**Hybrid long-range drone for survey flights**

**Who needs it and why**
- Survey firms and coast-watch services fly long power lines, pipelines and shores, out of reach of battery drones.
- They want a fixed-wing aircraft with petrol and electric power that takes off from a strip on wheels.

**What it must do**
- Carry a 1 kg survey camera looking straight down: body 72 × 72 × 62 mm, lens ending 90 mm below its mounting face, four M3 threads on a 60 mm square.
- Fly a 150 km route at about 100 km/h.
- If the engine stops, have electric thrust within 10 s and reach a landing place 10 km away.
- Stay controllable after losing one battery or one flight computer.
- Stop all propulsion on a radio command that doesn't depend on the flight computers.

**Limits**
- Take-off mass under 25 kg, the limit of the operators' permits.
- Span up to 3.7 m. Broken down for the road, no piece over 2.4 × 1.2 × 0.8 m.
- Hard strip of 200 m; touchdown at 1.2 m/s sink on both main wheels.
- Gusts and pull-ups to 3 g.
- Drizzle.
- Petrol, and 22.2 V packs that suit the customers' chargers.

**Volume and cost**
- 12 aircraft a year.
- Under €25,000 each to make, without the camera; under €10,000 for tooling in all.

**Maker**
- A small aircraft workshop with machining, sheet cutting, woodwork, composite lay-up, bonding, painting and electronics assembly. Outside suppliers offer printing, casting, moulding, forming, forging and finishing.

---

**What the route and the strip ask for**

I take 16 kg as the design mass, or 157 N. At 28 m/s and an assumed lift-to-drag ratio of 10, drag is 16 N. With 60% propeller efficiency, cruise takes 16 × 28 / 0.6 = 750 W. The 150 km route lasts 1.5 h and uses 1.1 kWh.

**1. Petrol for the route, batteries for the way home**
- At 190 Wh/kg, of which 80% is used, batteries alone would weigh over 7 kg. A 1.5 l tank holds 1.1 kg of petrol. At an assumed 600 g/kWh that gives 1.8 kWh, or about 240 km.
- The engine is a 20 cm³ two-stroke of 1.8 kW, which leaves power to climb.
- Two 22.2 V, 8 Ah packs hold 355 Wh for the flight home, less the 41 Wh that camera and avionics draw in 1.5 h at 27 W. With 6 Ah, 80% of the charge would carry it only 10.3 km, before the servos take their share.
- In lithium polymer, 8 Ah would weigh 0.6 kg more than 6 Ah and outgrow the noses. Lithium-ion packs of twelve 21700 cells add only 0.08 kg in all and fit, at 45 × 158 × 67 mm.

**2. Separate electric propellers, put away in cruise**
- An electric motor on the engine's shaft would be lighter, but a seized engine or broken propeller would take both drives.
- Two 1 kW motors with their own 356 mm propellers avoid that. Standing stopped in the wind, they and their supports would add about 2 × 0.015 m² × 1.1 × 480 Pa = 16 N, doubling the drag.
- Folding blades on fixed pods would be simpler. I want rigid blades that also reverse on the ground, because that brakes while the wheels still carry little weight, and holds the tail down. So each motor stands on a mast that folds aft under doors.

**3. Three slim bodies**
- A folded mast and blade reach 278 + 178 = 456 mm behind the pivot. With a battery ahead for balance, each electric unit already needs a body almost 1 m long.
- One central fuselage with two such pods would still need a tail boom. I extend the pods to the tail instead. They carry fins, tail wheels and a tailplane supported at three places, and give a 650 mm wheel track.
- The centre body keeps camera, tank and avionics.

**4. The engine on a pylon**
- The 457 mm propeller on the nose at seam height would clear the ground by only 23 mm. Raised 162 mm, it clears 185 mm.
- This also leaves the nose free for the camera, behind a 56 mm window.
- A 6 mm plywood firewall with a 0.3 mm steel shield runs down to the keel as the pylon's spar. A duct and two baffles lead air to the cylinder.

**5. A mast that thrust holds against a stop**
- The design load is 15 N·m at the pivot, or 54 N of thrust at 278 mm.
- Thrust presses the crank below the pivot onto a stop screw: 15,000 / 26.9 = 560 N. Forward thrust doesn't load the drive.
- A Tr8 × 2 lead screw moves the crank through two stays. It locks itself, so it also holds the mast under reverse thrust.
- The 0.15 N·m gear motor gives about 170 N at the nut at 36% screw efficiency. At the folded end, with a 24.7 mm lever, that makes 4.2 N·m. Lifting about 0.45 kg at 278 mm needs 1.2 N·m. Near upright the cruise wind asks for about 2 N·m (8 N at 0.25 m), against 4.9 N·m there.
- The nut travels 53.7 mm. At 370 rpm on 22.2 V that takes 4.4 s.
- The mast is a 22 × 19 mm carbon tube, turning in two flanged ball bearings in 5 mm aluminium cheeks.

**6. A wing that comes apart beside the fuselages**
- The span is 3.30 m, with a chord of 210 mm tapering to 143 mm.
- Each outer panel carries a bonded 20.9 × 17 mm carbon joiner, which slides 250 mm into the 25 × 21 mm centre spar. One M4 screw locks it. Two 8 mm rods, 120 mm apart, set its incidence.
- At 3 g a panel lifts 173 N at 0.56 m: 97 N·m, or 193 MPa in the joiner. Beyond the joiner the 16 × 13 mm panel spar carries 56 N·m, or 247 MPa. Beside the centre fuselage the centre spar carries at most 157 N·m, or 204 MPa. All are moderate for plain carbon tube.

**7. Shells without moulds**
- There are 49 different painted shells and covers. At 12 aircraft a year, laminating moulds would break the €10,000 tooling limit. I accept more mass and have the shells sintered in PA12.
- Lengths stay under 600 mm to suit common build chambers. The fuselages' tubs are bonded at sleeves, the wings over their spars.
- PA12 is too soft to carry the main bending, so carbon tubes run through wing and tail, and ten carbon strips run along the fuselages.
- Out to 1.1 m from the centreline, webs divide the outer panels' skin into strips about 40 mm wide, which resist buckling.

**8. Landing on small wheels**
- Each 75 mm main wheel trails on a sprung fork. The 160 N/mm polyurethane spring is compressed from 1.5 to 10.8 mm and absorbs 9.1 J.
- At 1.2 m/s each wheel brings 0.5 × 8 × 1.2² = 5.8 J.
- Small castoring tail wheels let the electric motors steer.

**9. Two sides that can lose each other**
- Each outer nose has its own pack, 80 A fuse, motor controller and power board.
- Two flight computers share two CAN buses. Computers, elevators and air probe have a second supply through the safety monitor.
- A separate stop receiver drops two relays: one cuts ignition and fuel pump, the other disables motors and masts.
- Ailerons need about 0.1 N·m at cruise; their servos give 1.2 N·m.

**Making**
- Shells, doors, flying surfaces and small brackets: sintered PA12. Control surfaces have through holes that let the powder out.
- Frames, floors, trays, firewall and the fixed centre fin: laser-cut birch plywood, with no tooling.
- Cheeks, horns, stays and fork legs: laser-cut aluminium, with accurate holes drilled, reamed or bored afterwards.
- Blocks, mast roots and motor heads: milled aluminium. Pins, hubs and rollers: turned.
- Bought: engine, motors, propellers, servos, carbon tubes, bearings, packs, tank and avionics.

**Cables and hoses**
- Motor phases run inside the mast, with a loop at the pivot for folding.
- A six-pin plug serves each outer wing panel.
- One unbroken hose runs from pump to carburettor. Tank, pump and filler lie between two sealed bulkheads, in a bay that drains through the belly.

**Assembly**
1. Bond the centre wings on spar and rods.
2. Bond the tubs of each fuselage with frames and strips.
3. Fit boards, packs, gear, tank and avionics.
4. Build and cycle the mast units on the bench, then screw them in.
5. Clamp the fuselages under the spar.
6. Lower in the finished tail and bond it.
7. Bond the pylon and lower in the firewall with the engine.
8. Fit decks, doors, wing panels and propellers.

**Service**
- Nose covers, avionics hatch and nacelle cover come off on M3 screws in metal inserts.
- The control surfaces' servos come out with their hatches.
- Tank and mast units come out only with the wing off, which is a workshop job.

**Check against the brief**

The model that follows doesn't yet have the wheel brakes and the boards' coating asked for below; they hold up its release, as do the spar's strength at its holes, the safety monitor's fault analysis and the cost, which are still to be worked out.
- Camera, 1 kg: met; the plate has four holes on 60 mm, and the lens ends 6 mm above the window.
- 150 km at 100 km/h: about 240 km estimated; to be tested.
- Electric thrust in 10 s: met by calculation, about 5 s with doors.
- 10 km home: 30 N drag at 25 m/s takes 1.25 kW at the shafts, or about 1.5 kW from the packs. At about 3.4 V a cell under that load, 80% of their charge is 261 Wh. Less 41 Wh for camera and avionics and an assumed 20 Wh for the servos, 200 Wh remain, or 12 km: met by calculation; to be tested.
- Loss of one battery or computer: provided for; to be tested. A dead side loses its aileron, flap and rudder drive, and the right one would take the only air-speed probe with it. The aircraft could then stall unnoticed, so the probe has the same second supply as the computers, over a core in the right link cable. The safety monitor is one shared board, and so a weak spot: a fault analysis has to show that no single failure on it takes both computers or all propulsion, or the board must be split.
- Independent stop: provided; to be tested.
- Under 25 kg: met at the 16 kg design mass. Printed shells may push it towards 18 kg, and brakes will add to that; 19 kg is still inside the limit. At 19 kg a touchdown brings 6.8 J to each wheel, take-off takes about 110 m, and the panel spar bears 293 MPa at 3 g: all still enough. With 3 N more drag the packs reach about 11 km, too close on assumed drag and servo use; unless measurements confirm it, they need cells of more than 4 Ah.
- Span: met, 3.30 m. Road size: met; the largest piece is about 2.0 × 1.06 × 0.64 m.
- 200 m strip: lift-off at 22 m/s with 50 N net takes about 80 m; to be tested. Braking relies on reversing the motors. Stopping from 22 m/s within 200 m takes 16 × 22² / 400 = 19 N on average; their reverse thrust has yet to be measured. With a dead side only one is left, 325 mm off-centre: missed. Both main wheels need small brakes that work from either battery; their drive, their place on the forks and a force that leaves the tail down have to be worked out.
- 1.2 m/s touchdown: met in the springs, 5.8 J against 9.1 J; the printed lugs and hull are to be tested.
- 3 g: met in the plain spars by calculation, but not shown at the lock screws' holes. They pierce the centre spar's tension side, where a hole at least triples the stress of about 180 MPa; the tube's strength there has to be worked out, and its wall thickened if that falls short. The printed ribs that lead the load from joiner to panel spar, and the bonds are to be tested.
- Drizzle: the mast bays drain, but their doors close with 0.6 mm gaps and no seal. The bare boards below and on the motor heads need a protective coating, which isn't in the model yet; then to be tested.
- 22.2 V and petrol: met for propulsion, as the lithium-ion packs charge to 25.2 V like lithium polymer ones; the small 6.6 V backup pack for the avionics needs a charger of its own, so each aircraft comes with one. It plugs into the socket on the pack's switch, with the motors disarmed.
- 12 a year: suits these processes, which need no moulds.
- Cost: not costed, so neither the €25,000 nor the €10,000 for tooling is shown; shells, bought parts, labour and bonding jigs have to be priced before release. Printed shells, laser-cut frames and stock carbon tubes serve it.

Two more points stay open: thrust limit and stability have to be worked out from the weighed aircraft before it flies. All thrust lines lie high, so total thrust is held to 70 N until the elevators bite. To sit behind the main wheels, the balance point lies at an estimated 62 to 72% of the chord and relies on the long tail for stability. The extra 0.6 kg of 8 Ah lithium polymer packs, about 0.35 m ahead of it, would draw it 13 mm forward, where the high thrust could tip the aircraft onto its nose. The lithium-ion packs' extra 0.08 kg draws it less than 2 mm.

design.py (build123d, millimetres) builds the pieces and their assembly, and ends with product, the parts list, where each made piece names the folder of its shop programs. Its other words: bodies: what moves as one, the first standing still; joins: how the copies of a body hold; joints: a tree, each at 0 in the pose drawn; stops: copies that meet at the end of a range; loops: pins that close a linkage; couples: gears, screws, belts and cables; followers: pushed along until they touch; rolls: how it runs on the floor; springs: their two ends; cables: drawn only; order: each copy with the way it comes from, and how far; show: about six seconds of the product at work; along: threaded on before the wire is fixed; yearly: how many are made in a year; spec: the ratings, loads, sizes and flows of such a product; drives: what moves each axis; tools: tool points with their payload; balances: it walks, flies, swims or balances; tolerances: datums, sizes and fits that matter, by piece. Part 1 of 5:

FILE: design.py
"""Three-fuselage hybrid long-range drone: one engine on a pylon, two electric motors on folding masts.

Aircraft axes: x to the right wing, y forward, z up from the seam of the fuselages.
"""
import math
from bisect import bisect
from collections import namedtuple
from functools import cache

from build123d import *


# ---- Stance
TRACK = 650
GROUND_ANGLE = 5
WHEEL_D, WHEEL_W, WHEEL_Y, WHEEL_Z = 75, 24, 188, -159
TAIL_WHEEL_D, TAIL_WHEEL_W, CASTOR, CASTOR_TRAIL, CASTOR_CROWN = 36, 12, (-865, -54), 14, 8
SINE, COSINE = math.sin(math.radians(GROUND_ANGLE)), math.cos(math.radians(GROUND_ANGLE))
SEAM_HEIGHT = WHEEL_D / 2 - WHEEL_Y * SINE - WHEEL_Z * COSINE
CASTOR_DROP = SEAM_HEIGHT + CASTOR[0] * SINE + CASTOR[1] * COSINE - TAIL_WHEEL_D / 2
CASTOR_AT = Pos(0, *CASTOR) * Rot(-GROUND_ANGLE, 0, 0)  # the stem is plumb on the ground
STANCE = Pos(0, 0, SEAM_HEIGHT) * Rot(GROUND_ANGLE, 0, 0)

# ---- Shells. Rows: y, half width, height above the seam, depth below it
WALL, LAP_WALL, FAIRING_WALL, SKIN, SURFACE_SKIN, BOND = 1.4, 3.4, 2.7, 1.2, 1.0, 0.15
Hull = namedtuple("Hull", "rows full_top full_bottom nose blunt")
OUTER = Hull(((-1000, 5, 12, 32), (-950, 16, 21, 40), (-900, 24, 27, 46), (-780, 29, 34, 57), (-600, 35, 44, 69), (-430, 40, 52, 79),
              (-150, 40, 52, 89), (130, 40, 52, 92), (270, 38, 47, 89), (450, 32, 39, 78), (600, 24, 33, 63), (682, 17, 28, 52)), 2.8, 2.9, 24, 0.2)
CENTRE = Hull(((-995, 5, 11, 11), (-900, 27, 31, 36), (-700, 46, 53, 76), (-400, 60, 72, 110), (-100, 63, 78, 122), (220, 63, 73, 120),
               (450, 52, 58, 108), (580, 40, 47, 92), (668, 28, 38, 66)), 3.2, 3.3, 45, 0.2)
NACELLE = Hull(((378, 51, 27, 7), (450, 59, 45, 19), (560, 67, 64, 40), (620, 69, 69, 50), (700, 69, 71, 54), (770, 66, 64, 55), (806, 63, 59, 53)), 4.2, 4, 28, 0.7)
PYLON = ((4, 452, 648, 27), (30, 440, 660, 34), (55, 462, 668, 36), (75, 484, 676, 34), (110, 496, 692, 33), (150, 500, 705, 36))  # z, back, front, half width
FAIRING = ((-128, 130, 261, 24.5), (-105, 108, 268, 25), (-70, 96, 272, 26))
BOW_JOINT, AFT_JOINT, PYLON_JOINT, OUTER_CONE_JOINT, CENTRE_CONE_JOINT = 265, -325, 445, -835, -790
SLEEVE, LIP_H, LIP_T, LIP_GAP, SEAM_SCREW_Z, SEAM_BOSS = 15, 12, 1.3, 0.5, 6.5, 8
NOSE_SCREWS, BAY_SCREWS, AFT_SCREWS = (585, 400), (236, -25, -165, -285), (-485, -806)
HATCH_SCREWS, MID_SCREWS, BACK_SCREWS, NACELLE_SCREWS = (425, 290), (240, 26, -187, -295), (-430, -688), (412, 760)
BAY_HEADS, CONE_HEADS, TAIL_HEADS = ((-1, 25), (24, 25), (63, 25)), ((-882, 3), (-965, 10)), (45, (-970, -995))  # small screws in the skins: y and z; x from a fin, and y
ENGINE_Z, COOLING_OPENING, COOLING_Y, NACELLE_PANEL, NACELLE_PANEL_Y = 162, (96, 124), 668, (60, 50, 1), 520
DUCT, DUCT_Y, DUCT_Z, BAFFLE, BAFFLE_X, BAFFLE_Z = (60, 24), 748, 46, (98, 19, 1), 32, 43  # ram air to the cylinder's fins, which leaves by the opening above
PILOT_29, CLEAR_29, PILOT_22, CLEAR_22 = 2.3, 3.3, 1.7, 2.5  # holes for tapping screws
PLY, PLATE, SUNK_HEAD = 3, 3, 6.8
OUTER_FLOORS, OUTER_FRAMES, CRADLE_Y = (378, 520), (-455, -650), -145
GUIDE_Y, GUIDE = -398, ((27, 36), (8.5, 19), (8.5, 6))  # half width and height of the blade guide's mouth, throat and floor
CENTRE_FLOORS, CENTRE_FRAMES, TUB_RING_Y = (-250, -114, 55, 215), (-470, -640), -303
# Longerons, bonded in across the shells' joints. Each lies on the side at a part of the depth, or on the bottom at a part of the half width
Longeron = namedtuple("Longeron", "hull out down back front")
LONGERON, LONGERON_RAMP = (6, 1), 40
OUTER_SIDE, OUTER_KEEL = Longeron(OUTER, 1, 0.24, -818, 176), Longeron(OUTER, 0, 0, -818, 176)
CENTRE_SIDE, CENTRE_BILGE = Longeron(CENTRE, 1, 0.17, -770, 590), Longeron(CENTRE, 0.45, 0, -770, 225)

# ---- Flying surfaces. A section: span station, leading edge y and z, trailing edge y and z, thickness, camber, hinge y
Foil = namedtuple("Foil", "x le le_z te te_z thick camber hinge")
WING = (Foil(365, 215, -1, 5, -15, 31.5, 6, 51), Foil(1565, 225, 6, 82, -3, 21, 4, 113.5))
TAILPLANE = (Foil(0, -890, -6, -1060, -8, 20, 0, -1018), Foil(518, -890, -6, -1060, -8, 19, 0, -1018))  # 3 degrees less incidence than the wing
FIN = (Foil(-48, -831, 0, -1129, 0, 22, 0, -1062), Foil(217, -938, 0, -1103, 0, 21, 0, -1062))
WINGLET = ((1588, 8, 20, 221, 79, 19), (1607, 20, 45, 212, 76, 17), (1621, 41, 68, 198, 72, 14), (1631, 75, 76, 180, 68, 12),
           (1640, 112, 77, 161, 64, 10), (1648, 146, 77, 144, 61, 8), (1649, 152, 77, 134, 62, 3))  # x, z, cant, leading y, trailing y, thickness
FIN_CAP = ((240, -947, -1100, 19), (258, -955, -1098, 16), (269, -966, -1097, 11), (275, -990, -1096, 3))  # z, leading y, trailing y, thickness
TAIL_TIP = ((524, 3, 16), (528, 8, 10), (530, 15, 3))  # x, set-back of the leading edge, thickness
CENTRE_FIN = ((-1024, 13), (-1045, 220), (-918, 225), (-851, 78), (-794, 45))
CENTRE_FIN_T, CENTRE_FIN_TAB, FIN_CABLE_Y = 4, (-915, -806, 14), -983
STRAKE, STRAKE_T = ((-876, 79), (-782, 35)), 3
FIN_SEAM = ((-1140, 42), (-962, 42), (-870, 90))
FIN_POSTS, CAP_POST = ((-917, 52), (-966, 22)), (-1010, 207)
POST_STOCK, POST_ROOT = 7.5, 10  # solid from skin to skin: to each side of a post, and above the fin's floor
EDGE, HINGE_GAP, COVE_LIP, RIB_T = 1.2, 0.6, 0.72, 1.6
ROOT_GAP, WING_JOINT, FLAP_JOINT, FLAP_END = 0.3, 967, 790, 1212
WING_RIBS, CENTRE_RIBS, TAIL_RIBS, FIN_RIBS = (500, 635, 700, 772, 880, 1110, 1330, 1450), (130, 205), (110, 250, 425), (145,)
WEBS, WEB_T, WEB_PITCH = (((400, 100), (1110, 118)), ((400, 137), (1110, 143))), 1, 42  # with the spar's web they leave no skin wider than 38 free to buckle
WING_DOWEL, WING_DOWELS = (4, 16), {WING_JOINT: 96, WING[1].x: 127}  # they set the twist at the bonded joints
FLAP_HINGES, FLAP_DROP, FLAP_HORN_X, FLAP_PIN, FLAP_HINGE_TAB = (520, 690, 860, 1030), 30, 755, (5, -12.5), (15, 30, 1)
FLAP_FLOATS = {x: 0 if x == FLAP_HINGES[1] else 1.5 for x in FLAP_HINGES}  # one hinge locates the flap along the span, and the others float
AILERON_LUGS, AILERON_HORN_X = (1222, 1390, 1545), 1272
ELEVATOR_ENDS, ELEVATOR_LUGS, ELEVATOR_HORN_X = (1, 312), (22, 150, 292), 210
RUDDER_ENDS, RUDDER_LUGS, RUDDER_HORN_Z = (-42, 216), (-25, 100, 196), 70
HINGE_ROD_D, LUG_D, LUG_W, HINGE_BUSH = 3, 7, 6, (4.5, 3.05)

# ---- Spars
SPAR_Y, SPAR_D, JOINER_D, JOINER_BORE, JOINER_ENGAGED, JOINER_END = 152, 25, 21, 17, 250, 640
PANEL_SPAR_D, PANEL_SPAR_BORE, PANEL_SPAR = 16, 13, ((369, 174, 0), (1564.5, 182, 6.5))
WINGLET_SPIGOT, WINGLET_BOSS = 26, (15, 22)  # the spigot is bonded into the spar's bore; its boss's length and width
ROD_YS, ROD_D, ROD_END = (77, 197), 8, 388
PLUG_Y, PLUG, PLUG_L = 105, (22, 8), 11
LOCK_X, LOCK_SEAT_Z = 128, -17
TAIL_SPARS, TAIL_SPAR_END, TAIL_CABLE, PLUG_WAY = (((-932, -6.5), 12), ((-905, -6.2), 5)), 505, (-958, -6.8), (16, 8)  # the way passes a servo lead's plug
CAP_W, CAP_FOOT, CAP_SCREW, CAP_INSET, SADDLE_Z, NUT_PLATE = 13, 8, 19.5, 10.5, -16, (11, 50, 6)

# ---- Servo linkages
SERVO_T, SERVO_H, SERVO_ENDS, SERVO_LUGS, SERVO_LUG_Z, SERVO_TOP = 10, 35, (-22.5, 7.5), (-26, 11), -17.5, 3.5
LONG_ARM, SHORT_ARM, HORN, HORN_TAB = 20, 13, 20, (-17, -5, -1)
WING_REACH, FLAP_REACH, FIN_REACH = 52, 54, 56
HATCH_T, HATCH_DEPTH, WING_HATCH, FIN_HATCH = 1.5, 6.7, (-46, 10, -35, 20), (-58, 16, -40, 36)
PIN_D, PIN_SHOULDER, PIN_THREAD, PIN_HEAD = 4, 3.2, 7.5, (7, 2)
EYE_L, PUSHROD_L = 18, 30

# ---- Masts
PIVOT_SEAT, SMALL_SEAT, NUT_SEAT = 15.99, 12.99, 12.04  # seats of the F688 and F686 bearings, N7
BEARING_W, FLANGE_T = 5, 1.1  # of F688-2RS and F686-2RS
PIVOT, MAST_L, MAST_D, MAST_BORE = (40, -14), 278, 22, 19
CRANK, CRANK_W, STAY_L, STAY_W, SCREW_Z = 38, 16, 78, 12, -47
CRANK_PIN = (PIVOT[0] - CRANK * math.sin(math.pi / 4), PIVOT[1] - CRANK * math.cos(math.pi / 4))
NUT_Y = CRANK_PIN[0] + math.sqrt(STAY_L ** 2 - (SCREW_Z - CRANK_PIN[1]) ** 2)
NUT_STROKE = 2 * CRANK * math.sin(math.pi / 4)
ROOT_W, ROOT_R, ROOT_TOP, ROOT_FLOOR, ROOT_HUB, ROOT_WAY = 26, 14.5, 48, 18, 27.7, (14, 5.5)
PHASE, PHASE_HOLE, PHASE_Z, CLAMP_Y, CLAMP_Z, CLAMP_PITCH = 4.5, 12, 11.7, 132, -23, 6.5  # three leads of 12 AWG, their way into the root, and their clamp
CHEEK_X, CHEEK_T, CHEEK_BOTTOM, CHEEK_TOP, CHEEK_SCREW_ZS = 15, 5, -61, -31, (-35.5, -57)
STOP_BLOCK, BEARING_BLOCK, MOTOR_BLOCK = (-12, -2), (157, 169), (191, 198)  # back and front face
SHORT_DOWEL, CHEEK_DOWEL_ZS = (3, 8), (-42.5, -50)  # they keep the gear motor on the lead screw's axis
BLOCK_DOWEL_DEPTH, CHEEK_DOWEL_HOLE, DOWEL_POSITION = 5, 3.03, 0.025  # the dowels are pressed into the blocks, and the cheeks slip over them
FOOT_T, FOOT_X, FOOT_SCREW_X, FOOT_R = 5, 30.5, 26, 1.7
FOOT_TOP, LEAD_IN = CHEEK_BOTTOM - FOOT_R, 0.3
LEAD_SCREW, COUPLING_D, GEAR_MOTOR_PCD, GEAR_MOTOR_L = (78, BEARING_BLOCK[0] - FLANGE_T, 180), 11, 17, 50
HEAD, HEAD_R, HEAD_BORE, HEAD_YS, HEAD_WALL, HEAD_TANG, HEAD_FLOOR = (50, 54), 16, 45, (10, 54), 4, 40, 26
HEAD_WINDOW, HEAD_CAP_Y, HEAD_CAP_SCREWS, MOTOR_PCD = (26, 26), -2, ((-17, -19.5), (17, -19.5)), 30
HEAD_CAP_RECESS, HEAD_CAP_SEAT = 5, HEAD_YS[0] - 3  # for the heads of the cap's screws
PROP_D, PROP_Y, PROP_HUB, PROP_ANGLES = 356, 70, 12, {1: 20, -1: -9}
BAY_ENDS, DOOR_SPLIT, DOOR_HINGE, DOOR_GAP, DOOR_OPEN, DOOR_AJAR = (-425, 112), 15, (34.6, 36.3), 0.6, 80, 28
BAY_KNUCKLES, MAST_KNUCKLES, KNUCKLE, HINGE_WIRE = (-305, -150, -5), (34, 88), (5, 10), (2, -322, 111)
DOOR_FRAME_Y, DOOR_FRAME_Z, DOOR_SERVO, DOOR_PIN, DOOR_ARM_ANGLE, DOOR_SPRING = -312, 22, (10, -19), (23.9, 27.3), -44, (20, 100, 43)

# ---- Engine
FIREWALL_Y, FIREWALL_T, SHIELD_T, MOUNT, MOUNT_HOLES = 618, 6, 0.3, (16, 15), (70, 60)
ENGINE_Y = FIREWALL_Y + FIREWALL_T + SHIELD_T + MOUNT[1]
ENGINE_PROP_D, ENGINE_PROP_Y, ENGINE_PROP_HUB, ENGINE_PROP_ANGLE = 457, 820, 16, -3
THROTTLE, THROTTLE_X, THROTTLE_SWING = (600, ENGINE_Z), 17, 75
EXHAUST_HOLE, HEAT_FOIL_YS = 24, (645, 748)
EXHAUST, IGNITION, IGNITION_AT = (46, 722), (44, 40, 20), (0, 452, ENGINE_Z - 9)

# ---- Aerials
AERIAL_ROOT, AERIAL_TIP, STUB_AERIAL, PROBE_Y, PROBE_L, WHIP = (14, 372, 177), (138, 236, 265), (13, 594), 620, 56, (-158, -14)
AERIAL_WALL, AERIAL_BOSS, STUD_OUT = 3, 7, 5  # each M6 stud stands out of its wall or boss, and takes a thin nut

# ---- Gear and equipment
FORK_X, AXLE_D, HUB_W, HUB_D, RIM_D = 14, 6, 22, 38, 44
# Each main wheel trails on a fork that swings on a lug under the keel: 23 of stroke against a spring of 160 N/mm take 9 J, a touchdown at 1.5 m/s, with 660 N.
FORK_PIVOT, FORK_SWING, FORK_PIN, FORK_R, FORK_SCREWS = (241, -109), 22, (6, 35), 8, ((220, -126.5), (234, -126.5))
LUG_YS, LUG_DROP, GEAR_FRAMES, GEAR_FLOOR = (231, 251), 10, ((178, 189), (212, 224), (237, 246)), -74
GEAR_SPRING, GEAR_SPRING_Y, GEAR_SPRING_TOP, SPRING_SEAT = (20, 8.5, 38.5), 218, -82, 1.5  # 40 long when free
BRIDGE_TOP = FORK_PIVOT[1] - LUG_DROP
FAIRING_SCREWS, FAIRING_SEAT = (140, 256), -99
PACK, PACK_Y, PACK_TRAY_Z, PACK_STRAPS = (45, 158, 67), 451, -47, (415, 490)
TANK, TANK_Y, TANK_TRAY_Z, TANK_STRAPS = (84, 225, 84), 137, -101, (95, 180)
PACK_PAD, PACK_TRAY_SCREWS, RADIO_TRAY_SCREWS, LOUVRE, LOUVRE_YS = 1.5, (28, 116), (76, 118), (40, 6), (405, 492)
STRAP, VENT, FILLER, FILLER_Y = (16, 1.2), (-18, 283), (10, 18, 16), 283
# Tank, filler, pump and every hose joint but the carburettor's lie between two sealed bulkheads, in a bay that drains and breathes through the belly.
BULKHEAD_YS, FUEL_DRAINS, FUEL_DRAIN = (20, 297), (36, 137), (26, 4)
LOOM_WAY, LINK_WAY, HOSE_WAY, LOOM_GROMMET, HOSE_GROMMET = (48, -33), (37, 10), (-33, -88), (10, 14), (5, 8)  # x and z in the bulkheads; bore and hole
DRIP_FLOOR, PYLON_WAY, PYLON_HOSE, PYLON_DRAIN_Y = (102, 104), (18, 540), (-20, 592), 506
SWITCH, SWITCH_AT, FEED_FUSE, FEED_FUSE_AT = (14, 30, 18), (10, 432, -107.5), (10, 18, 10), (-13, -59)
ESC, ESC_Y, ARMING_SOCKET, ARMING_Y, ARMING_Z = (34, 56, 16), 453, (21, 11, 22), 567, -66  # XT90 housing
STOP_RECEIVER, STOP_RECEIVER_AT = (26, 16, 8), (0, CRADLE_Y + PLY / 2, -43)
RADIO_TRAY, RADIO_TRAY_Y, RADIO_TRAY_Z, RADIO, RADIO_Y, RECEIVER, RECEIVER_Y = (88, 152), -184, -62, (60, 42, 18), -142, (43, 44, 16), -215
BOW_FLOORS, BOW_TRAY, BOW_TRAY_Y, BOW_TRAY_Z = (470, 575), (58, 122), 523, -62
BACKUP, BACKUP_AT, PUMP, PUMP_Z = (34, 72, 28), (0, 530), (20, 56, 22), -52
COMPUTER, CAMERA, LIDAR, LIDAR_Y, LIDAR_Z, LIDAR_WAY_Y = (37, 70, 22), (72, 72, 62), (42, 20, 24), -160, -116, -178
PAYLOAD_Y, PAYLOAD_Z, PAYLOAD_HOLES, PAYLOAD_PLATE, WINDOW, WINDOW_Z = 356, -10, 60, (92, 106), (56, 2), -108
DAMPERS, DAMPER = (82, 96), (10, 10)  # four of 10 N/mm carry camera and computers, 1.2 kg, at 28 Hz: a quarter of the engine's cruise speed
PAYLOAD_KNEE = 5  # a rib this deep props each mount's ledge on the side wall and runs out in the bilge
Board = namedtuple("Board", "size holes hole_d corner")
BOARD_T, PLUG_H = 1.6, 6
ENCODER_BOARD, MAST_BOARD = Board((32, 28), (25, 12), 2.4, 5), Board((42, 80), (35, 64), 2.7, 2)
POWER_BOARD, SAFETY_BOARD = Board((56, 88), (48, 80), 3.2, 2), Board((96, 112), (88, 104), 3.2, 2)
MAST_BOARD_Y, POWER_BOARD_AT, SAFETY_BOARD_AT = 118, (0, 320, -42), (0, -46, -72)
MAST_PLUGS = {"encoder": (0, -35), "motor": (-8, 35), "bus": (5, 35)}
POWER_PLUGS = {"pack": (-4, 36), "controller": (14, 27), "probe": (11, 38), "link": (-9.5, -38.5), "wing": (9.5, -38.5), "rudder": (-16, -29.5), "mast": (0, -29.5), "doors": (16, -29.5)}
SAFETY_PLUGS = {"right": (41, 18), "left": (-41, 18), "right computer": (42, -4), "left computer": (-42, -4), "stop": (-42, 36),
                **{name: (12.6 * k - 31.5, 49) for k, name in enumerate(("throttle", "backup", "switch", "camera", "pump", "ignition"))},
                **{name: (12.6 * k - 31.5, -49) for k, name in enumerate(("left elevator", "left receiver", "radio", "height", "right receiver", "right elevator"))}}


# ---- Seats and ribs
SEAT_T, DOOR_FRAME_PAD = 0.3 + WALL + 0.4, 2.8
DOOR_ARM_Y = DOOR_FRAME_Y + 5
NACELLE_END = NACELLE.rows[0][0]
ROOT_RIB_X = WING[0].x + ROOT_GAP
CRADLE_TOP = PIVOT[1] - MAST_D / 2
FIREWALL_LEG, CARB_WINDOW, BRACKET_SCREWS, SPARK_WAY_Z = 52, (44, 42, 6), ((-12, -28), (12, -28)), 56

# ---- Mast drive
TRUNNION_D, TRUNNION_X, GUIDE_SLOT, CHEEK_WINDOW = 6, 19.5, 9.3, (36, -44, 56, 13)  # the window's y, z, length and height
ROLLER, ROLLER_FLANGE, ROLLER_X = (9, 6.1), (12, 3.5), 11.3  # diameter and bore; diameter and width
CARRIER_L, CARRIER_ZS, NUT_D, DOWEL_HOLE = 16, (-59.5, -38), 12, 3.1
CRANK_END, CRANK_R, ROOT_PIN_Z, HEAD_PIN_Z = (CRANK_PIN[0] - PIVOT[0], CRANK_PIN[1] - PIVOT[1]), 7, 36, -33
SENSOR_SPACER_T = 5
PIVOT_PIN, PIVOT_PIN_D, PIVOT_FLAT = (-19, 22), 7.98, 3.5
COUPLING_YS, COUPLING_SCREWS = (BEARING_BLOCK[1] + FLANGE_T, 195), ((176, 2.5), (188, 1.5))  # ends; set screws and the flats they bear on
DOOR_SPRING_D, DOOR_SPRING_WIRE = 4, 0.5
LEAD_Y = -MAST_D / 2 - 1.6  # the encoder's lead runs down behind the mast

# ---- Turned pieces. A pin: diameter, length, thread, its length, head, slot width, undercut
CRANK_BOLT = (TRUNNION_D, PIN_SHOULDER, 5, 7, (9, 2), 1, (3.9, 1.4))
LINK_PIN = (PIN_D - 0.03, PIN_SHOULDER, 3, PIN_THREAD, PIN_HEAD, 1, (2.3, 1.1))
HINGE_PIN = (LINK_PIN[0], PIN_SHOULDER + 2 * max(FLAP_FLOATS.values()), *LINK_PIN[2:])
AXLE = (AXLE_D - 0.02, 2 * (FORK_X + PLATE) - 0.5, 5, 9, (12, 2.5), 1, (3.9, 1.4))
TAIL_FORK_X = TAIL_WHEEL_W / 2 + 0.5 + PLATE
TAIL_AXLE = (4, 2 * TAIL_FORK_X - 0.1, 3, 6.5, (7, 2), 1, (2.3, 1.2))
CASTOR_PIN = (8, CASTOR_CROWN + 0.2, 5, 7.5, (12, 2.5), 1, (3.9, 1.4))
HUB_BEARING_X = HUB_W / 2 + FLANGE_T + 0.1  # the second bearing is pressed home on the hub spacer, short of its flange, so that the axle clamps the inner rings alone
WHEEL_SPACER, HUB_SPACER, PROP_WASHER, ENGINE_WASHER = (8.3, 6.1, FORK_X - HUB_BEARING_X), (8.3, 6.1, 2 * (HUB_BEARING_X - BEARING_W)), (22, 8.1, 4), (30, 10.1, 4)
HUB_HOLES, HUB_RIM = (6, 13, 8), 2  # count, radius, diameter
LOCK_PLUG_L = 20

# ---- Motors, propellers and servos
PROP_DRIVER, DRIVER_PIN_R, ROTOR_FLAT = (21, 8.1, 9), 7.5, 3.5  # a flat and two pins clock the blades to the rotor's encoder
PROP_SHOULDER = PROP_Y - PROP_HUB / 2 - PROP_DRIVER[2]
ROTOR_END, MAGNET_SEAT = 3.3, 0.5  # a shallow seat centres the encoder's magnet, which stands clear of the steel
PROP_PITCH, ENGINE_PROP_PITCH = 254, 203  # 10 and 8 inches
BLADE = ((0.04, 0.048, 0.14), (0.12, 0.056, 0.34), (0.24, 0.078, 0.78), (0.38, 0.09, 1), (0.55, 0.083, 1), (0.72, 0.065, 1), (0.88, 0.042, 1), (1, 0.02, 1))  # part of the radius, chord by diameter, part of the helix angle
CYLINDER_Y, ENGINE_NOSE, SILENCER_SCREWS = 44, 118, ((33, 31), (55, 31))
ENGINE_HUB_END = ENGINE_PROP_Y - ENGINE_PROP_HUB / 2 - ENGINE_Y
SERVO_TORQUE, SERVO_PEAK, SERVO_SPEED = 1.2, 1.5, 400


# ======== Forms that the pieces share
ALONG_X, ALONG_Y = Rot(0, 90, 0), Rot(-90, 0, 0)  # turn +z to that axis
FIN_FRAME = Location(Plane((0, 0, 0), x_dir=(0, 0, 1), z_dir=(-1, 0, 0)))  # a fin's span points up, its underside right
ACROSS = Plane.XZ  # frames lie across the fuselage
SIDES = (1, -1)


def block(x0, x1, y0, y1, z0, z1, at=Location()):
    corner = (min(x0, x1), min(y0, y1), min(z0, z1))
    return at * Solid.make_box(abs(x1 - x0), abs(y1 - y0), abs(z1 - z0), Plane(corner))


def barrel(d, z0, z1, at=Location()):
    return at * Solid.make_cylinder(d / 2, abs(z1 - z0), Plane((0, 0, min(z0, z1))))


def across(d, y, z, x0=-100, x1=100):
    """A cylinder along the span."""
    return barrel(d, x0, x1, Pos(0, y, z) * ALONG_X)


def lead_in(d, at):
    """The chamfer at the mouth of a bore; z points out of it."""
    return at * Solid.make_cone(d / 2 - 0.1, d / 2 + LEAD_IN + 0.1, LEAD_IN + 0.2, Plane((0, 0, -LEAD_IN - 0.1)))


def side_prism(points, x0, x1):
    """A polygon of (y, z) drawn out along the span."""
    return Solid.extrude(Face(Wire.make_polygon([(x0, y, z) for y, z in points])), Vector(x1 - x0, 0, 0))


def flip(place, side):
    """The place on the other side, for a piece that is symmetric across its own x."""
    (x, y, z), (rx, ry, rz) = place.position, place.orientation
    return Location((side * x, y, z), (rx, side * ry, side * rz))


def corners(size):
    return [(sx * size[0] / 2, sy * size[1] / 2) for sx in SIDES for sy in SIDES]


def blend(rows, at):
    """The sizes at one station, on curves through the rows that never overshoot them."""
    k = min(max(bisect([r[0] for r in rows], at) - 1, 0), len(rows) - 2)
    rates = [[(q - p) / (b[0] - a[0]) for p, q in zip(a[1:], b[1:])] for a, b in zip(rows, rows[1:])]
    slopes = [rates[0], *([2 * p * q / (p + q) if p * q > 0 else 0 for p, q in zip(a, b)] for a, b in zip(rates, rates[1:])), rates[-1]]
    h = rows[k + 1][0] - rows[k][0]
    t = (at - rows[k][0]) / h
    return [(1 + 2 * t) * (1 - t) ** 2 * a + t * (1 - t) ** 2 * h * p + t * t * (3 - 2 * t) * b + t * t * (t - 1) * h * q
            for a, b, p, q in zip(rows[k][1:], rows[k + 1][1:], slopes[k], slopes[k + 1])]


@cache
def unit_arch(full, count=16):
    """Evenly spaced points on half a superellipse, and their spacing."""
    turns = [k * math.pi / 800 for k in range(801)]
    fine = [(math.copysign(abs(math.cos(t)) ** (2 / full), math.cos(t)), abs(math.sin(t)) ** (2 / full)) for t in turns]
    run = [0]
    for a, b in zip(fine, fine[1:]):
        run.append(run[-1] + math.dist(a, b))
    points = []
    for k in range(1, count):
        i = bisect(run, s := run[-1] * k / count) - 1
        points.append([p + (q - p) * (s - run[i]) / (run[i + 1] - run[i]) for p, q in zip(fine[i], fine[i + 1])])
    return [(1, 0), *points, (-1, 0)], run[-1] / count


def arch(centre, wide, high, full):
    """Half a superellipse from centre + wide over centre + high to centre - wide."""
    points, pitch = unit_arch(full)
    return Edge.make_spline([centre + wide * u + high * v for u, v in points], [high * pitch, high * -pitch], parameters=list(range(len(points))), scale=False)


def hull_sizes(hull, y, inset=0.0):
    """Half width, height and depth at y, that far inside the paint."""
    sizes, ahead = blend(hull.rows, y), blend(hull.rows, y + 1)
    w, top, bottom = (s - inset * math.hypot(1, a - s) for s, a in zip(sizes, ahead))
    u = max(y - hull.rows[-1][0] + hull.nose, 0) / (hull.nose - inset)
    shrink = math.sqrt(max(1 - u * u * (1 - hull.blunt ** 2), 0))
    return w * shrink, top * shrink ** 0.6, bottom * shrink ** 0.6


def hull_width(hull, y, z, inset=0.0):
    w, top, bottom = hull_sizes(hull, y, inset)
    high, full = (top, hull.full_top) if z > 0 else (bottom, hull.full_bottom)
    return w * max(1 - abs(z / high) ** full, 0) ** (1 / full)


def hull_height(hull, y, x, half, inset=0.0):
    w, top, bottom = hull_sizes(hull, y, inset)
    high, full = (top, hull.full_top) if half > 0 else (-bottom, hull.full_bottom)
    return high * (1 - abs(x / w) ** full) ** (1 / full)


def hull_section(hull, y, half=0, inset=0.0, past=0.0):
    """The outline at y: whole, or the half above (1) or below (-1) the seam, reaching past it."""
    w, top, bottom = hull_sizes(hull, y, inset)
    arches = {1: arch(Vector(0, y, 0), Vector(w, 0, 0), Vector(0, 0, top), hull.full_top),
              -1: arch(Vector(0, y, 0), Vector(-w, 0, 0), Vector(0, 0, -bottom), hull.full_bottom)}
    if not half:
        return Wire(list(arches.values()))
    back = [(-half * w, y, 0), *([(-half * w, y, -half * past), (half * w, y, -half * past)] if past else []), (half * w, y, 0)]
    return Wire([arches[half], *(Edge.make_line(a, b) for a, b in zip(back, back[1:]))])


def hull_body(hull, y0, y1, half=0, inset=0.0, past=0.0):
    """The solid between two stations; at the nose the sections close up."""
    nose = y1 >= hull.rows[-1][0]
    y1, count = (hull.rows[-1][0] - inset, 24) if nose else (y1, max(round((y1 - y0) / 35), 2))
    stations = [y1 - (y1 - y0) * (1 - k / count) ** (2 if nose else 1) for k in range(count + 1)]
    return Solid.make_loft([hull_section(hull, y, half, inset, past) for y in stations])


def upright_body(rows, inset=0.0, past=0.0):
    """A streamlined solid along z, for the pylon and the wheel fairings."""
    sections = []
    for k in range(11):
        z = rows[0][0] - past + (rows[-1][0] - rows[0][0] + 2 * past) * k / 10
        (back, front, w), above = blend(rows, z), blend(rows, z + 1)
        back, front = back + inset * math.hypot(1, above[0] - back), front - inset * math.hypot(1, above[1] - front)
        centre, long = Vector(0, (back + front) / 2, z), Vector(0, (front - back) / 2, 0)
        sections.append(Wire([arch(centre, Vector(s * (w - inset), 0, 0), long * s, 3) for s in SIDES]))
    return Solid.make_loft(sections)


def sleeve(hull, y, way, half, wall=WALL):
    """The spigot that reaches from a joint at y into the next shell, and the room inside it."""
    span = lambda a, b: sorted((y + way * a, y + way * b))
    outside = hull_body(hull, *span(-2, SLEEVE), half, wall + BOND)
    if half:
        outside = outside.cut(block(-100, 100, y - 50, y + 50, -5 * half, 0.5 * half))
    return outside, hull_body(hull, *span(-8, SLEEVE + 1), half, wall + WALL + BOND, 2)


def lips(hull, y0, y1):
    """The joggle along both edges of a tub, which the deck laps over."""
    count, sections = max(round((y1 - y0) / 30), 2), []
    for k in range(count + 1):
        y = y0 + (y1 - y0) * k / count
        lap, foot = hull_width(hull, y, LIP_H, WALL + LIP_GAP), hull_width(hull, y, -3, WALL / 2)
        sections.append([(x, y, z) for x, z in ((foot, -3), (foot, -0.4), (lap, -0.4), (lap, LIP_H), (lap - LIP_T, LIP_H), (lap - LIP_T, -3))])
    return [Solid.make_loft([Wire.make_polygon([(s * x, y, z) for x, y, z in points]) for points in sections]) for s in SIDES]


def laps(hull):
    """From where to where a joint thickens a tub's wall, and to what."""
    if hull is OUTER:
        return [(AFT_JOINT - 6, AFT_JOINT + SLEEVE + 1, 2 * WALL + BOND)]
    return [(y0, y1, LAP_WALL + BOND + WALL) for y0, y1 in ((AFT_JOINT - 6, TUB_RING_Y + 3), (BOW_JOINT - 2 * SLEEVE - 3, BOW_JOINT + 6))]


def longeron_section(strip, y, side=1, room=0.0):
    """The corners of a longeron at y, or of a notch with that much room round it. It ramps over the laps on a bed of adhesive."""
    ramps = (wall + (WALL - wall) * min(max(y0 - y, y - y1, 0) / LONGERON_RAMP, 1) for y0, y1, wall in laps(strip.hull))
    inset, half = max(ramps) + BOND, LONGERON[0] / 2 + room
    w, _, depth = hull_sizes(strip.hull, y)
    outer = WALL - room if room else inset
    rims = [(-half, outer), (half, outer), (half, inset + LONGERON[1] + room), (-half, inset + LONGERON[1] + room)]
    if strip.down:
        return [(side * hull_width(strip.hull, y, u - strip.down * depth, deep), y, u - strip.down * depth) for u, deep in rims]
    return [(side * (strip.out * w + u), y, hull_height(strip.hull, y, strip.out * w + u, -1, deep)) for u, deep in rims]


def longerons(hull, y):
    """Those that pass a station, each with its side."""
    return [(strip, s) for strip in (OUTER_SIDE, OUTER_KEEL, CENTRE_SIDE, CENTRE_BILGE) if strip.hull is hull and strip.back < y < strip.front for s in SIDES[:2 if strip.out else 1]]


def longeron_ways(hull, y, length):
    """Slots through a printed ring or ledge."""
    return [Solid.make_loft([Wire.make_polygon(longeron_section(strip, y + t * length / 2, s, 0.3)) for t in SIDES]) for strip, s in longerons(hull, y)]


def seam_seats(hull, stations, z=SEAM_SCREW_Z):
    """Where the heads of the screws along the seam bear, z pointing out of the side."""
    seats = []
    for y in stations:
        x, slope = hull_width(hull, y, z), hull_width(hull, y + 0.5, z) - hull_width(hull, y - 0.5, z)
        seats += [Location(Plane((s * x, y, z), x_dir=(0, 0, 1), z_dir=(s, -slope, 0))) * Pos(0, 0, 0.3) for s in SIDES]
    return seats


def seam_bosses(hull, stations, inserts=False):
    """A boss on the joggle behind each screw, with its pilot hole; under a cover that comes off daily, bored for an insert."""
    seats = seam_seats(hull, stations)
    add([barrel(8.5 if inserts else 7.5, -SEAT_T - SEAM_BOSS, -SEAT_T, seat) for seat in seats])
    add([barrel(4 if inserts else PILOT_29, -15, 0, seat) for seat in seats], mode=Mode.SUBTRACT)


def seam_pads(hull, stations, z=SEAM_SCREW_Z, thick=SEAT_T):
    """A flat pad through the deck under each screw's head."""
    seats = seam_seats(hull, stations, z)
    add([barrel(7, -thick, 0, seat) for seat in seats])
    add([barrel(CLEAR_29, -4, 1, seat) for seat in seats], mode=Mode.SUBTRACT)


def side_seats(hull, spots):
    return [seat for y, z in spots for seat in seam_seats(hull, (y,), z)]


def belly_seat(x, y):
    """On the centre fuselage's bottom, z pointing square out of it."""
    on = lambda u, v: Vector(u, v, hull_height(CENTRE, v, u, -1))
    return Location(Plane(on(x, y), z_dir=(on(x, y + 1) - on(x, y - 1)).cross(on(x + 1, y) - on(x - 1, y))))


def skin_bosses(seats):
    """A spot-faced boss behind each small screw in a skin."""
    add([barrel(5.5, -7.5, 0, seat) for seat in seats])
    add([cut for seat in seats for cut in (barrel(5, 0, 3, seat), barrel(PILOT_22, -8, 0, seat))], mode=Mode.SUBTRACT)


def wing_notches():
    """Where spar, incidence rods and cables pass through a fuselage's side."""
    return [across(SPAR_D + 0.1, SPAR_Y, 0), *(across(ROD_D + 0.2, y, 0) for y in ROD_YS),
            block(-100, 100, PLUG_Y - PLUG[0] / 2 - 0.1, PLUG_Y + PLUG[0] / 2 + 0.1, -PLUG[1] / 2, PLUG[1] / 2 + 0.3)]


def cap_x(hull):
    return blend(hull.rows, 130)[0] - CAP_INSET


def foil_at(foils, x):
    a, b = foils
    return Foil(*(p + (q - p) * (x - a.x) / (b.x - a.x) for p, q in zip(a, b)))


def mean_z(s, y):
    f = (s.le - y) / (s.le - s.te)
    return s.le_z + (s.te_z - s.le_z) * f + 4 * s.camber * f * (1 - f)


def half_thick(s, y):
    """The NACA four-digit thickness, with a trailing edge that can be made."""
    f = max((s.le - y) / (s.le - s.te), 0)
    return 5 * s.thick * (0.2969 * math.sqrt(f) - 0.126 * f - 0.3516 * f ** 2 + 0.2843 * f ** 3 - 0.1036 * f ** 4) + EDGE / 2 * f


def skin_point(s, y, side, inset=0.0):
    if y >= s.le:
        return Vector(s.x, s.le - inset, s.le_z)
    here, behind = (Vector(s.x, v, mean_z(s, v) + side * half_thick(s, v)) for v in (y, y - 0.01))
    along = (here - behind).normalized()
    return here + Vector(0, along.Z, -along.Y) * (side * inset)


def room_end(s, inset):
    """How far aft the hollow inside reaches."""
    return next(s.te + k / 2 for k in range(400) if half_thick(s, s.te + k / 2) > inset + 0.9)


def foil_section(s, inset=0.0, cove=False):
    """A whole section, or the part ahead of a control surface; with inset, the room inside it."""
    r = half_thick(s, s.hinge)
    if cove:
        end = s.hinge + (r + HINGE_GAP + inset if inset else COVE_LIP * r)
    else:
        end = room_end(s, inset) if inset else s.te
    ys = [s.le - (s.le - end) * (k / 12) ** 2 for k in range(13)]
    points = [skin_point(s, y, 1, inset) for y in ys[:0:-1]] + [skin_point(s, y, -1, inset) for y in ys]
    edges, back = [Edge.make_spline(points, parameters=list(range(25)))], [points[-1], points[0]]
    if cove and not inset:
        hinge, radius = Vector(s.x, s.hinge, mean_z(s, s.hinge)), r + HINGE_GAP
        low, high = (hinge + Vector(0, COVE_LIP * r, side * math.sqrt(radius ** 2 - (COVE_LIP * r) ** 2)) for side in (-1, 1))
        return Wire([*edges, Edge.make_line(back[0], low), Edge.make_three_point_arc(low, hinge + Vector(0, radius, 0), high), Edge.make_line(high, back[1])])
    return Wire([*edges, Edge.make_line(*back)])


def surface_section(s, inset=0.0):
    """A control surface: a round nose about the hinge, and the foil behind it."""
    end = room_end(s, inset) if inset else s.te
    ys = [s.hinge + (end - s.hinge) * k / 4 for k in range(5)]
    upper, lower = ([Vector(s.x, y, mean_z(s, y) + side * (half_thick(s, y) - inset)) for y in ys] for side in SIDES)
    nose = Vector(s.x, s.hinge + half_thick(s, s.hinge) - inset, mean_z(s, s.hinge))
    return Wire([Edge.make_three_point_arc(lower[0], nose, upper[0]), Edge.make_spline(upper, parameters=list(range(5))),
                 Edge.make_line(upper[-1], lower[-1]), Edge.make_spline(lower[::-1], parameters=list(range(5)))])


def foil_body(foils, x0, x1, inset=0.0, cove=False):
    return Solid.make_loft([foil_section(foil_at(foils, x), inset, cove) for x in (x0, x1)], ruled=True)


def lightening(s, y0, y1, x0, x1, rim=3.5):
    """A slot through a rib, along the mean line from y0 to y1."""
    r = min(half_thick(s, y0), half_thick(s, y1)) - rim
    a, b = (Vector(x0, y, mean_z(s, y)) for y in (y0, y1))
    along = (b - a).normalized() * r
    up = Vector(0, -along.Z, along.Y)
    a, b = a + along, b - along
    rim_edges = [Edge.make_line(a + up, b + up), Edge.make_three_point_arc(b + up, b + along, b - up),
                 Edge.make_line(b - up, a - up), Edge.make_three_point_arc(a - up, a - along, a + up)]
    return Solid.extrude(Face(Wire(rim_edges)), Vector(x1 - x0, 0, 0))


def rib(foils, x, slots):
    """A rib's blank, to be taken out of the room."""
    s = foil_at(foils, x)
    blank = block(x - RIB_T / 2, x + RIB_T / 2, s.te - 5, s.le + 5, -40, 40)
    return blank.cut(*(lightening(s, y0, y1, x - 5, x + 5) for y0, y1 in slots(s)))


def hinge_frame(foils, x):
    """On the hinge line at x: X along it, Y forward, Z up."""
    here, there = (Vector(s.x, s.hinge, mean_z(s, s.hinge)) for s in (foil_at(foils, x), foil_at(foils, x + 100)))
    along = (there - here).normalized()
    return Location(Plane(here, x_dir=along, z_dir=along.cross(Vector(0, 1, 0))))


def servo_seat(foils, x, reach, hatch):
    """The servo's axis in the hinge's frame, and the tilt that lays its hatch in the underside."""
    s = foil_at(foils, x)
    under = lambda y: skin_point(s, s.hinge + reach + y, -1).Z - mean_z(s, s.hinge)
    back, front = 0.75 * hatch[2], 0.75 * hatch[3]
    slope = (under(front) - under(back)) / (front - back)
    return (reach, under(back) - slope * back + HATCH_DEPTH), math.degrees(math.atan(slope))


def hatch_frame(foils, x, reach, hatch):
    (y, z), tilt = servo_seat(foils, x, reach, hatch)
    return hinge_frame(foils, x) * Pos(0, y, z) * Rot(tilt, 0, 0)


def hatch_screws(hatch, hand=1):
    return [(hand * x, y) for x in (hatch[0] + 3.5, hatch[1] - 3.5) for y in (hatch[2] + 3.5, hatch[3] - 3.5)]


def hatch_bay(at, hatch, hand=1):
    """The frame and bosses under a servo hatch, and the recess, opening and pilot holes in them."""
    x0, x1, y0, y1 = hand * hatch[0], hand * hatch[1], hatch[2], hatch[3]
    ledge, spots = HATCH_T - HATCH_DEPTH, [at * Pos(x, y) for x, y in hatch_screws(hatch, hand)]
    grown = lambda by, z0, z1: block(x0 - hand * by, x1 + hand * by, y0 - by, y1 + by, z0, z1, at)
    frame = grown(2, -12, ledge + 1.5).fuse(*(barrel(5.6, -12, ledge + 6, spot) for spot in spots))
    opening = grown(-2.5, ledge - 1, ledge + 2).cut(*(barrel(6, -12, 5, spot) for spot in spots))
    return frame, [grown(0.25, -15, ledge), opening, *(barrel(PILOT_22, ledge - 1, ledge + 7, spot) for spot in spots)]


def hinge_lugs(foils, stations):
    """Lugs in a cove, bored for the hinge rod's bushes."""
    frames = [hinge_frame(foils, x) for x in stations]
    add([block(-LUG_W / 2, LUG_W / 2, 0, half_thick(foil_at(foils, x), foil_at(foils, x).hinge) + HINGE_GAP + 0.6, -LUG_D / 2, LUG_D / 2, at) for x, at in zip(stations, frames)])
    add([barrel(LUG_D, -LUG_W / 2, LUG_W / 2, at * ALONG_X) for at in frames])
    add([barrel(HINGE_BUSH[0] + BOND, -LUG_W, LUG_W, at * ALONG_X) for at in frames], mode=Mode.SUBTRACT)


def tab_slot(at, y0, y1, top):
    return block(-PLATE / 2 - 0.1, PLATE / 2 + 0.1, y0 - 0.1, y1 + 0.1, -15, top, at)


def control_surface(foils, x0, x1, lugs, tabs):
    """A hollow surface, solid where it takes a lug or a horn's tab, with a way through for the powder."""
    frames = lambda stations: [hinge_frame(foils, x) for x in stations]
    loft_between = lambda a, b, inset: Solid.make_loft([surface_section(foil_at(foils, x), inset) for x in (a, b)], ruled=True)
    plugs = [block(-6, 6, -14, 15, -20, 20, at) for at in frames(lugs)] + [block(-4, 4, -20, 15, -20, 20, at) for at in frames(tabs)]
    with BuildPart() as surface:
        add(loft_between(x0, x1, 0))
        add(loft_between(x0 + RIB_T, x1 - RIB_T, SURFACE_SKIN).cut(*plugs), mode=Mode.SUBTRACT)
        add([block(-LUG_W / 2 - 0.3, LUG_W / 2 + 0.3, -LUG_D / 2 - 1, 15, -20, 20, at) for at in frames(lugs)] + [tab_slot(at, *HORN_TAB) for at in frames(tabs)], mode=Mode.SUBTRACT)
        root, s = hinge_frame(foils, x0), foil_at(foils, (x0 + x1) / 2)
        drain = Pos(0, -10, mean_z(s, s.hinge - 10) - mean_z(s, s.hinge))
        add([barrel(HINGE_ROD_D + 0.2, -5, x1 - x0 + 5, root * ALONG_X), barrel(4.2, -5, x1 - x0 + 5, root * drain * ALONG_X)], mode=Mode.SUBTRACT)
    return surface.part


def mirrored(piece):
    with BuildPart() as twin:
        add(piece)
        mirror(about=Plane.YZ, mode=Mode.REPLACE)
    return twin.part


# ======== Fuselages
def bow_tub(hull, features=(), lap=WALL):
    spigot, bore = sleeve(hull, BOW_JOINT, -1, -1, lap)
    room = hull_body(hull, BOW_JOINT + 5, 700, -1, WALL, 1)
    add([hull_body(hull, BOW_JOINT, 700, -1), spigot])
    add([room.cut(*features) if features else room, bore], mode=Mode.SUBTRACT)


def aft_tub(hull, end, screws, frames, lap=WALL):
    with BuildPart() as tub:
        spigot, bore = sleeve(hull, AFT_JOINT, 1, -1, lap)
        add([hull_body(hull, end, AFT_JOINT, -1), spigot])
        add([hull_body(hull, end - 5, AFT_JOINT - 5, -1, WALL, 2), bore], mode=Mode.SUBTRACT)
        add(lips(hull, end + SLEEVE + 4, AFT_JOINT - 10))
        add([frame_gap(hull, y) for y in frames], mode=Mode.SUBTRACT)
        seam_bosses(hull, screws)
    return tub.part


def frame_gap(hull, y):
    """The break in the joggle through which a frame is lowered, and which locates it."""
    w = hull_sizes(hull, y, WALL - 0.1)[0]
    return block(-w, w, y - PLY / 2 - 0.1, y + PLY / 2 + 0.1, -4, LIP_H + 1)


def deck_shell(hull, y0, y1):
    add(hull_body(hull, y0, y1, 1))
    add(hull_body(hull, y0 - 1, y1 + 1, 1, WALL, 1), mode=Mode.SUBTRACT)


def spar_saddles(hull, front=SPAR_Y + 26):
    """Ledges inside a tub's sides. A cap above and a nut plate below clamp each of them to the spar."""
    inner = cap_x(hull) - CAP_W / 2
    return [block(s * inner, s * 80, SPAR_Y - 26, front, SADDLE_Z, 5) for s in SIDES]


def saddle_cuts(hull):
    return [*wing_notches(), *(barrel(5.5, SADDLE_Z, 1, Pos(s * cap_x(hull), SPAR_Y + t * CAP_SCREW)) for s in SIDES for t in SIDES)]


def board_posts(board, at):
    spots = [Pos(*at) * Pos(x, y) for x, y in corners(board.holes)]
    return [barrel(7, -80, 0, spot) for spot in spots], [barrel(PILOT_29, -10, 1, spot) for spot in spots]


PACK_POSTS = [Pos(x, PACK_Y + y, PACK_TRAY_Z) for x, y in corners(PACK_TRAY_SCREWS)]
RADIO_POSTS = [Pos(x, RADIO_TRAY_Y + y, RADIO_TRAY_Z) for x, y in corners(RADIO_TRAY_SCREWS)]


def make_outer_bow_tub():
    posts, pilots = board_posts(POWER_BOARD, POWER_BOARD_AT)
    w, l, _ = ARMING_SOCKET
    with BuildPart() as tub:
        bow_tub(OUTER, [*posts, *(barrel(8, -50, 0, at) for at in PACK_POSTS), block(-w / 2 - 2, w / 2 + 2, ARMING_Y - l / 2 - 2, ARMING_Y + l / 2 + 2, -100, ARMING_Z + 10)])
        add(lips(OUTER, BOW_JOINT + 12, 640))
        add([frame_gap(OUTER, y) for y in OUTER_FLOORS], mode=Mode.SUBTRACT)
        seam_bosses(OUTER, NOSE_SCREWS, inserts=True)
        add([*pilots, block(-w / 2 - 0.1, w / 2 + 0.1, ARMING_Y - l / 2 - 0.1, ARMING_Y + l / 2 + 0.1, -100, ARMING_Z + 12)], mode=Mode.SUBTRACT)
        add([barrel(4, -6.5, 1, at) for at in PACK_POSTS], mode=Mode.SUBTRACT)
        with BuildSketch(Plane.XY.offset(-90)):  # cooling air past the speed controller
            with Locations(*((s * 5, y) for s in SIDES for y in LOUVRE_YS)):
                SlotOverall(*LOUVRE, rotation=90)
        extrude(amount=25, mode=Mode.SUBTRACT)
    return tub.part


MAST_FEET = [(s * FOOT_SCREW_X, sum(ys) / 2, FOOT_TOP - FOOT_T) for ys in (STOP_BLOCK, MOTOR_BLOCK) for s in SIDES]


def gear_frame(y0, y1):
    """A U above the main gear, which leads its load into the sides and up to the spar's saddles."""
    with BuildSketch(ACROSS.offset(-y1)) as web:
        with Locations((0, SADDLE_Z)):
            Rectangle(100, 100, align=(Align.CENTER, Align.MAX))
        with Locations((0, GEAR_FLOOR)):
            if y0 < MOTOR_BLOCK[0]:  # beside the cheeks
                RectangleRounded(2 * cap_x(OUTER) - CAP_W, 100, 14, align=(Align.CENTER, Align.MIN), mode=Mode.SUBTRACT)
            else:
                Ellipse(33, -GEAR_FLOOR, align=(Align.CENTER, Align.MIN), mode=Mode.SUBTRACT)
    return Solid.extrude(web.sketch.face(), Vector(0, y0 - y1, 0))


def gear_lug():
    """Carries the fork's pin. Its front facet stops the fork when the wheel hangs, its rear one at full stroke."""
    (y, z), (back, front), swing = FORK_PIVOT, LUG_YS, math.radians(FORK_SWING)
    heel = (y - LUG_DROP * math.sin(swing), z - LUG_DROP * math.cos(swing))
    outline = [(back - 3, -86), (back, -97), (back, heel[1] + (heel[0] - back) * math.tan(swing)), heel, (y, BRIDGE_TOP), (front, BRIDGE_TOP), (front, -86)]
    return side_prism(outline, 0.2 - FORK_X, FORK_X - 0.2)

def make_outer_mid_tub():
    feet = [barrel(10, -40, 0, Pos(*at)) for at in MAST_FEET]
    keel = [block(-17, 17, GEAR_SPRING_Y - 16, GEAR_FRAMES[-1][1], -100, GEAR_FLOOR), block(-30, 30, GEAR_FRAMES[0][0], BOW_JOINT - SLEEVE - 1, -100, -85)]
    cup, (d, bore, _) = Pos(0, GEAR_SPRING_Y, GEAR_SPRING_TOP), GEAR_SPRING
    guide = barrel(bore - 0.5, -15, 0, cup)
    with BuildPart() as tub:
        add([hull_body(OUTER, AFT_JOINT, BOW_JOINT, -1), gear_lug(), guide, *(barrel(7, FAIRING_SEAT, -85, Pos(0, y)) for y in FAIRING_SCREWS)])
        add([barrel(PILOT_29, FAIRING_SEAT, FAIRING_SEAT + 7.5, Pos(0, y)) for y in FAIRING_SCREWS], mode=Mode.SUBTRACT)
        add(hull_body(OUTER, AFT_JOINT - 1, BOW_JOINT + 1, -1, WALL, 1).cut(*spar_saddles(OUTER, GEAR_FRAMES[0][1]), *(gear_frame(*ys) for ys in GEAR_FRAMES), *feet, *keel), mode=Mode.SUBTRACT)
        add([barrel(d + 5, -20, 0, cup).cut(guide), across(FORK_PIN[0] + 0.2, *FORK_PIVOT)], mode=Mode.SUBTRACT)  # the spring's cup and guide
        add(lips(OUTER, AFT_JOINT + SLEEVE + 12, 64) + lips(OUTER, 208, BOW_JOINT - SLEEVE - 3))
        add(frame_gap(OUTER, CRADLE_Y), mode=Mode.SUBTRACT)
        seam_bosses(OUTER, BAY_SCREWS)
        add(saddle_cuts(OUTER) + [barrel(5, -7.2, 1, Pos(*at)) for at in MAST_FEET], mode=Mode.SUBTRACT)
        add([barrel(5, -100, -60, Pos(s * 8, AFT_JOINT + 30)) for s in SIDES], mode=Mode.SUBTRACT)  # drains of the bay
        add(across(3, *WHIP), mode=Mode.SUBTRACT)
    return tub.part


def make_outer_aft_tub():
    return aft_tub(OUTER, OUTER_CONE_JOINT, AFT_SCREWS, (GUIDE_Y, *OUTER_FRAMES))


def make_nose_cover(probe=False):
    with BuildPart() as cover:
        deck_shell(OUTER, BOW_JOINT + 0.3, 700)
        seam_pads(OUTER, NOSE_SCREWS)
        if probe:
            add(barrel(12, PROBE_Z - AERIAL_BOSS, PROBE_Z, Pos(0, PROBE_Y)))
            add(barrel(6.2, 0, 50, Pos(0, PROBE_Y)), mode=Mode.SUBTRACT)
    return cover.part


PROBE_Z = hull_sizes(OUTER, PROBE_Y)[1] + 1


def door_axis(side):
    return Pos(side * DOOR_HINGE[0], 0, DOOR_HINGE[1]) * ALONG_Y


def door_wedge(y0, y1, gap):
    """What lies above both hinge lines, between two stations."""
    x, z = DOOR_HINGE
    outline = [(x + 8, z + 5.5 + gap), (x - 8, z - 5.5 + gap), (8 - x, z - 5.5 + gap), (-x - 8, z + 5.5 + gap), (-x - 8, 70), (x + 8, 70)]
    return Solid.extrude(Face(Wire.make_polygon([(u, y0, v) for u, v in outline])), Vector(0, y1 - y0, 0))


def make_bay_deck():
    d, long = KNUCKLE
    stations = BAY_KNUCKLES + MAST_KNUCKLES
    with BuildPart() as deck:
        add(hull_body(OUTER, AFT_JOINT + 0.3, BOW_JOINT, 1))
        add(door_wedge(AFT_JOINT - 1, BAY_ENDS[1] + DOOR_GAP, -1.3), mode=Mode.SUBTRACT)
        add(hull_body(OUTER, AFT_JOINT - 1, BOW_JOINT + 1, 1, WALL, 1).cut(block(-20, 20, BAY_ENDS[1] + DOOR_GAP, BAY_ENDS[1] + 6, 44, 60)), mode=Mode.SUBTRACT)
        add(block(-12, 12, BAY_ENDS[1] - 4, BAY_ENDS[1] + 2, 46, DOOR_REST_Z))
        add([barrel(d + 0.8, y - long / 2 - 0.3, y + long / 2 + 0.3, door_axis(s)) for y in stations for s in SIDES], mode=Mode.SUBTRACT)
        add([barrel(d, y + t * (long / 2 + 0.3), y + t * (long / 2 + 6), door_axis(s)) for y in stations for s in SIDES for t in SIDES])
        add([barrel(HINGE_WIRE[0] + 0.15, AFT_JOINT - 1, BAY_ENDS[1], door_axis(s)) for s in SIDES], mode=Mode.SUBTRACT)
        seam_pads(OUTER, BAY_SCREWS)
        seam_pads(OUTER, (DOOR_FRAME_Y,), DOOR_FRAME_Z, DOOR_FRAME_PAD)
        skin_bosses(side_seats(OUTER, BAY_HEADS))
        add(wing_notches(), mode=Mode.SUBTRACT)
    return deck.part


DOOR_REST_Z = hull_height(OUTER, BAY_ENDS[1], 12, 1, WALL)


def make_outer_aft_deck():
    (y0, z0), (y1, z1) = STRAKE
    spine = lambda y: hull_sizes(OUTER, y)[1]
    fin_foot, end, rest = foil_at(FIN, 33).le + 0.6, BAY_ENDS[0], hull_height(OUTER, BAY_ENDS[0], 12, 1, WALL)
    strake = [(foil_at(FIN, z0).le + 0.6, z0), (y1, z1), (y1, z1 - 1.5), (OUTER_CONE_JOINT + 1, spine(OUTER_CONE_JOINT) - 0.8),
              (OUTER_CONE_JOINT + 1, spine(OUTER_CONE_JOINT) + 0.5), (fin_foot, 33)]
    with BuildPart() as deck:
        deck_shell(OUTER, OUTER_CONE_JOINT + 0.3, AFT_JOINT)
        add(door_wedge(BAY_ENDS[0] - DOOR_GAP, AFT_JOINT + 1, -1.3), mode=Mode.SUBTRACT)
        add([barrel(HINGE_WIRE[0] + 0.6, -520, BAY_ENDS[0], door_axis(s)) for s in SIDES], mode=Mode.SUBTRACT)  # way in for the doors' wires
        add(side_prism(strake, -STRAKE_T / 2, STRAKE_T / 2))
        add([block(-12, 12, end - 6, end - DOOR_GAP, rest - 3, rest + 0.8), block(-12, 12, end - 2, end + 4, rest - 3, rest)])  # the bay doors shut on this ledge
        seam_pads(OUTER, AFT_SCREWS)
    return deck.part


def door_leaf(y0, y1, knuckles):
    d, long = KNUCKLE
    add(hull_body(OUTER, y0, y1, 1))
    add(hull_body(OUTER, y0 - 1, y1 + 1, 1, WALL, 1), mode=Mode.SUBTRACT)
    add(door_wedge(y0 - 1, y1 + 1, 1.5).cut(block(-60, DOOR_GAP / 2, -600, 300, 0, 80)), mode=Mode.INTERSECT)
    add([barrel(d + 0.8, y + t * long / 2, y + t * (long / 2 + 6.4), door_axis(1)) for y in knuckles for t in SIDES], mode=Mode.SUBTRACT)
    add([barrel(d, y - long / 2, y + long / 2, door_axis(1)) for y in knuckles])
    add(barrel(HINGE_WIRE[0] + 0.3, y0 - 1, y1 + 1, door_axis(1)), mode=Mode.SUBTRACT)


@cache
def make_bay_door():
    x, z = DOOR_PIN
    roof = lambda u: hull_height(OUTER, DOOR_ARM_Y, u, 1, WALL / 2)
    with BuildPart() as door:
        door_leaf(BAY_ENDS[0], DOOR_SPLIT, BAY_KNUCKLES)
        with BuildSketch(Plane.XZ.offset(-DOOR_ARM_Y - PLATE / 2)):  # horn
            Polygon((x - 4, z), (x + 4, z), (x + 3, roof(x + 3)), (x - 3, roof(x - 3)), (x - 8, roof(x - 8)), align=None)
            with Locations(DOOR_PIN):
                Circle(4.2)
                Circle(2, mode=Mode.SUBTRACT)
        extrude(amount=PIN_THREAD + 0.5)
    return door.part


@cache
def make_mast_door():
    x, y, z = DOOR_SPRING
    with BuildPart() as door:
        door_leaf(DOOR_SPLIT + DOOR_GAP, BAY_ENDS[1], MAST_KNUCKLES)
        add(barrel(3, z - 3, hull_height(OUTER, y, x, 1, WALL / 2), Pos(x, y)))  # post for the spring's hook
        add(barrel(4.6, z - 4, z - 2.8, Pos(x, y)))
    return door.part
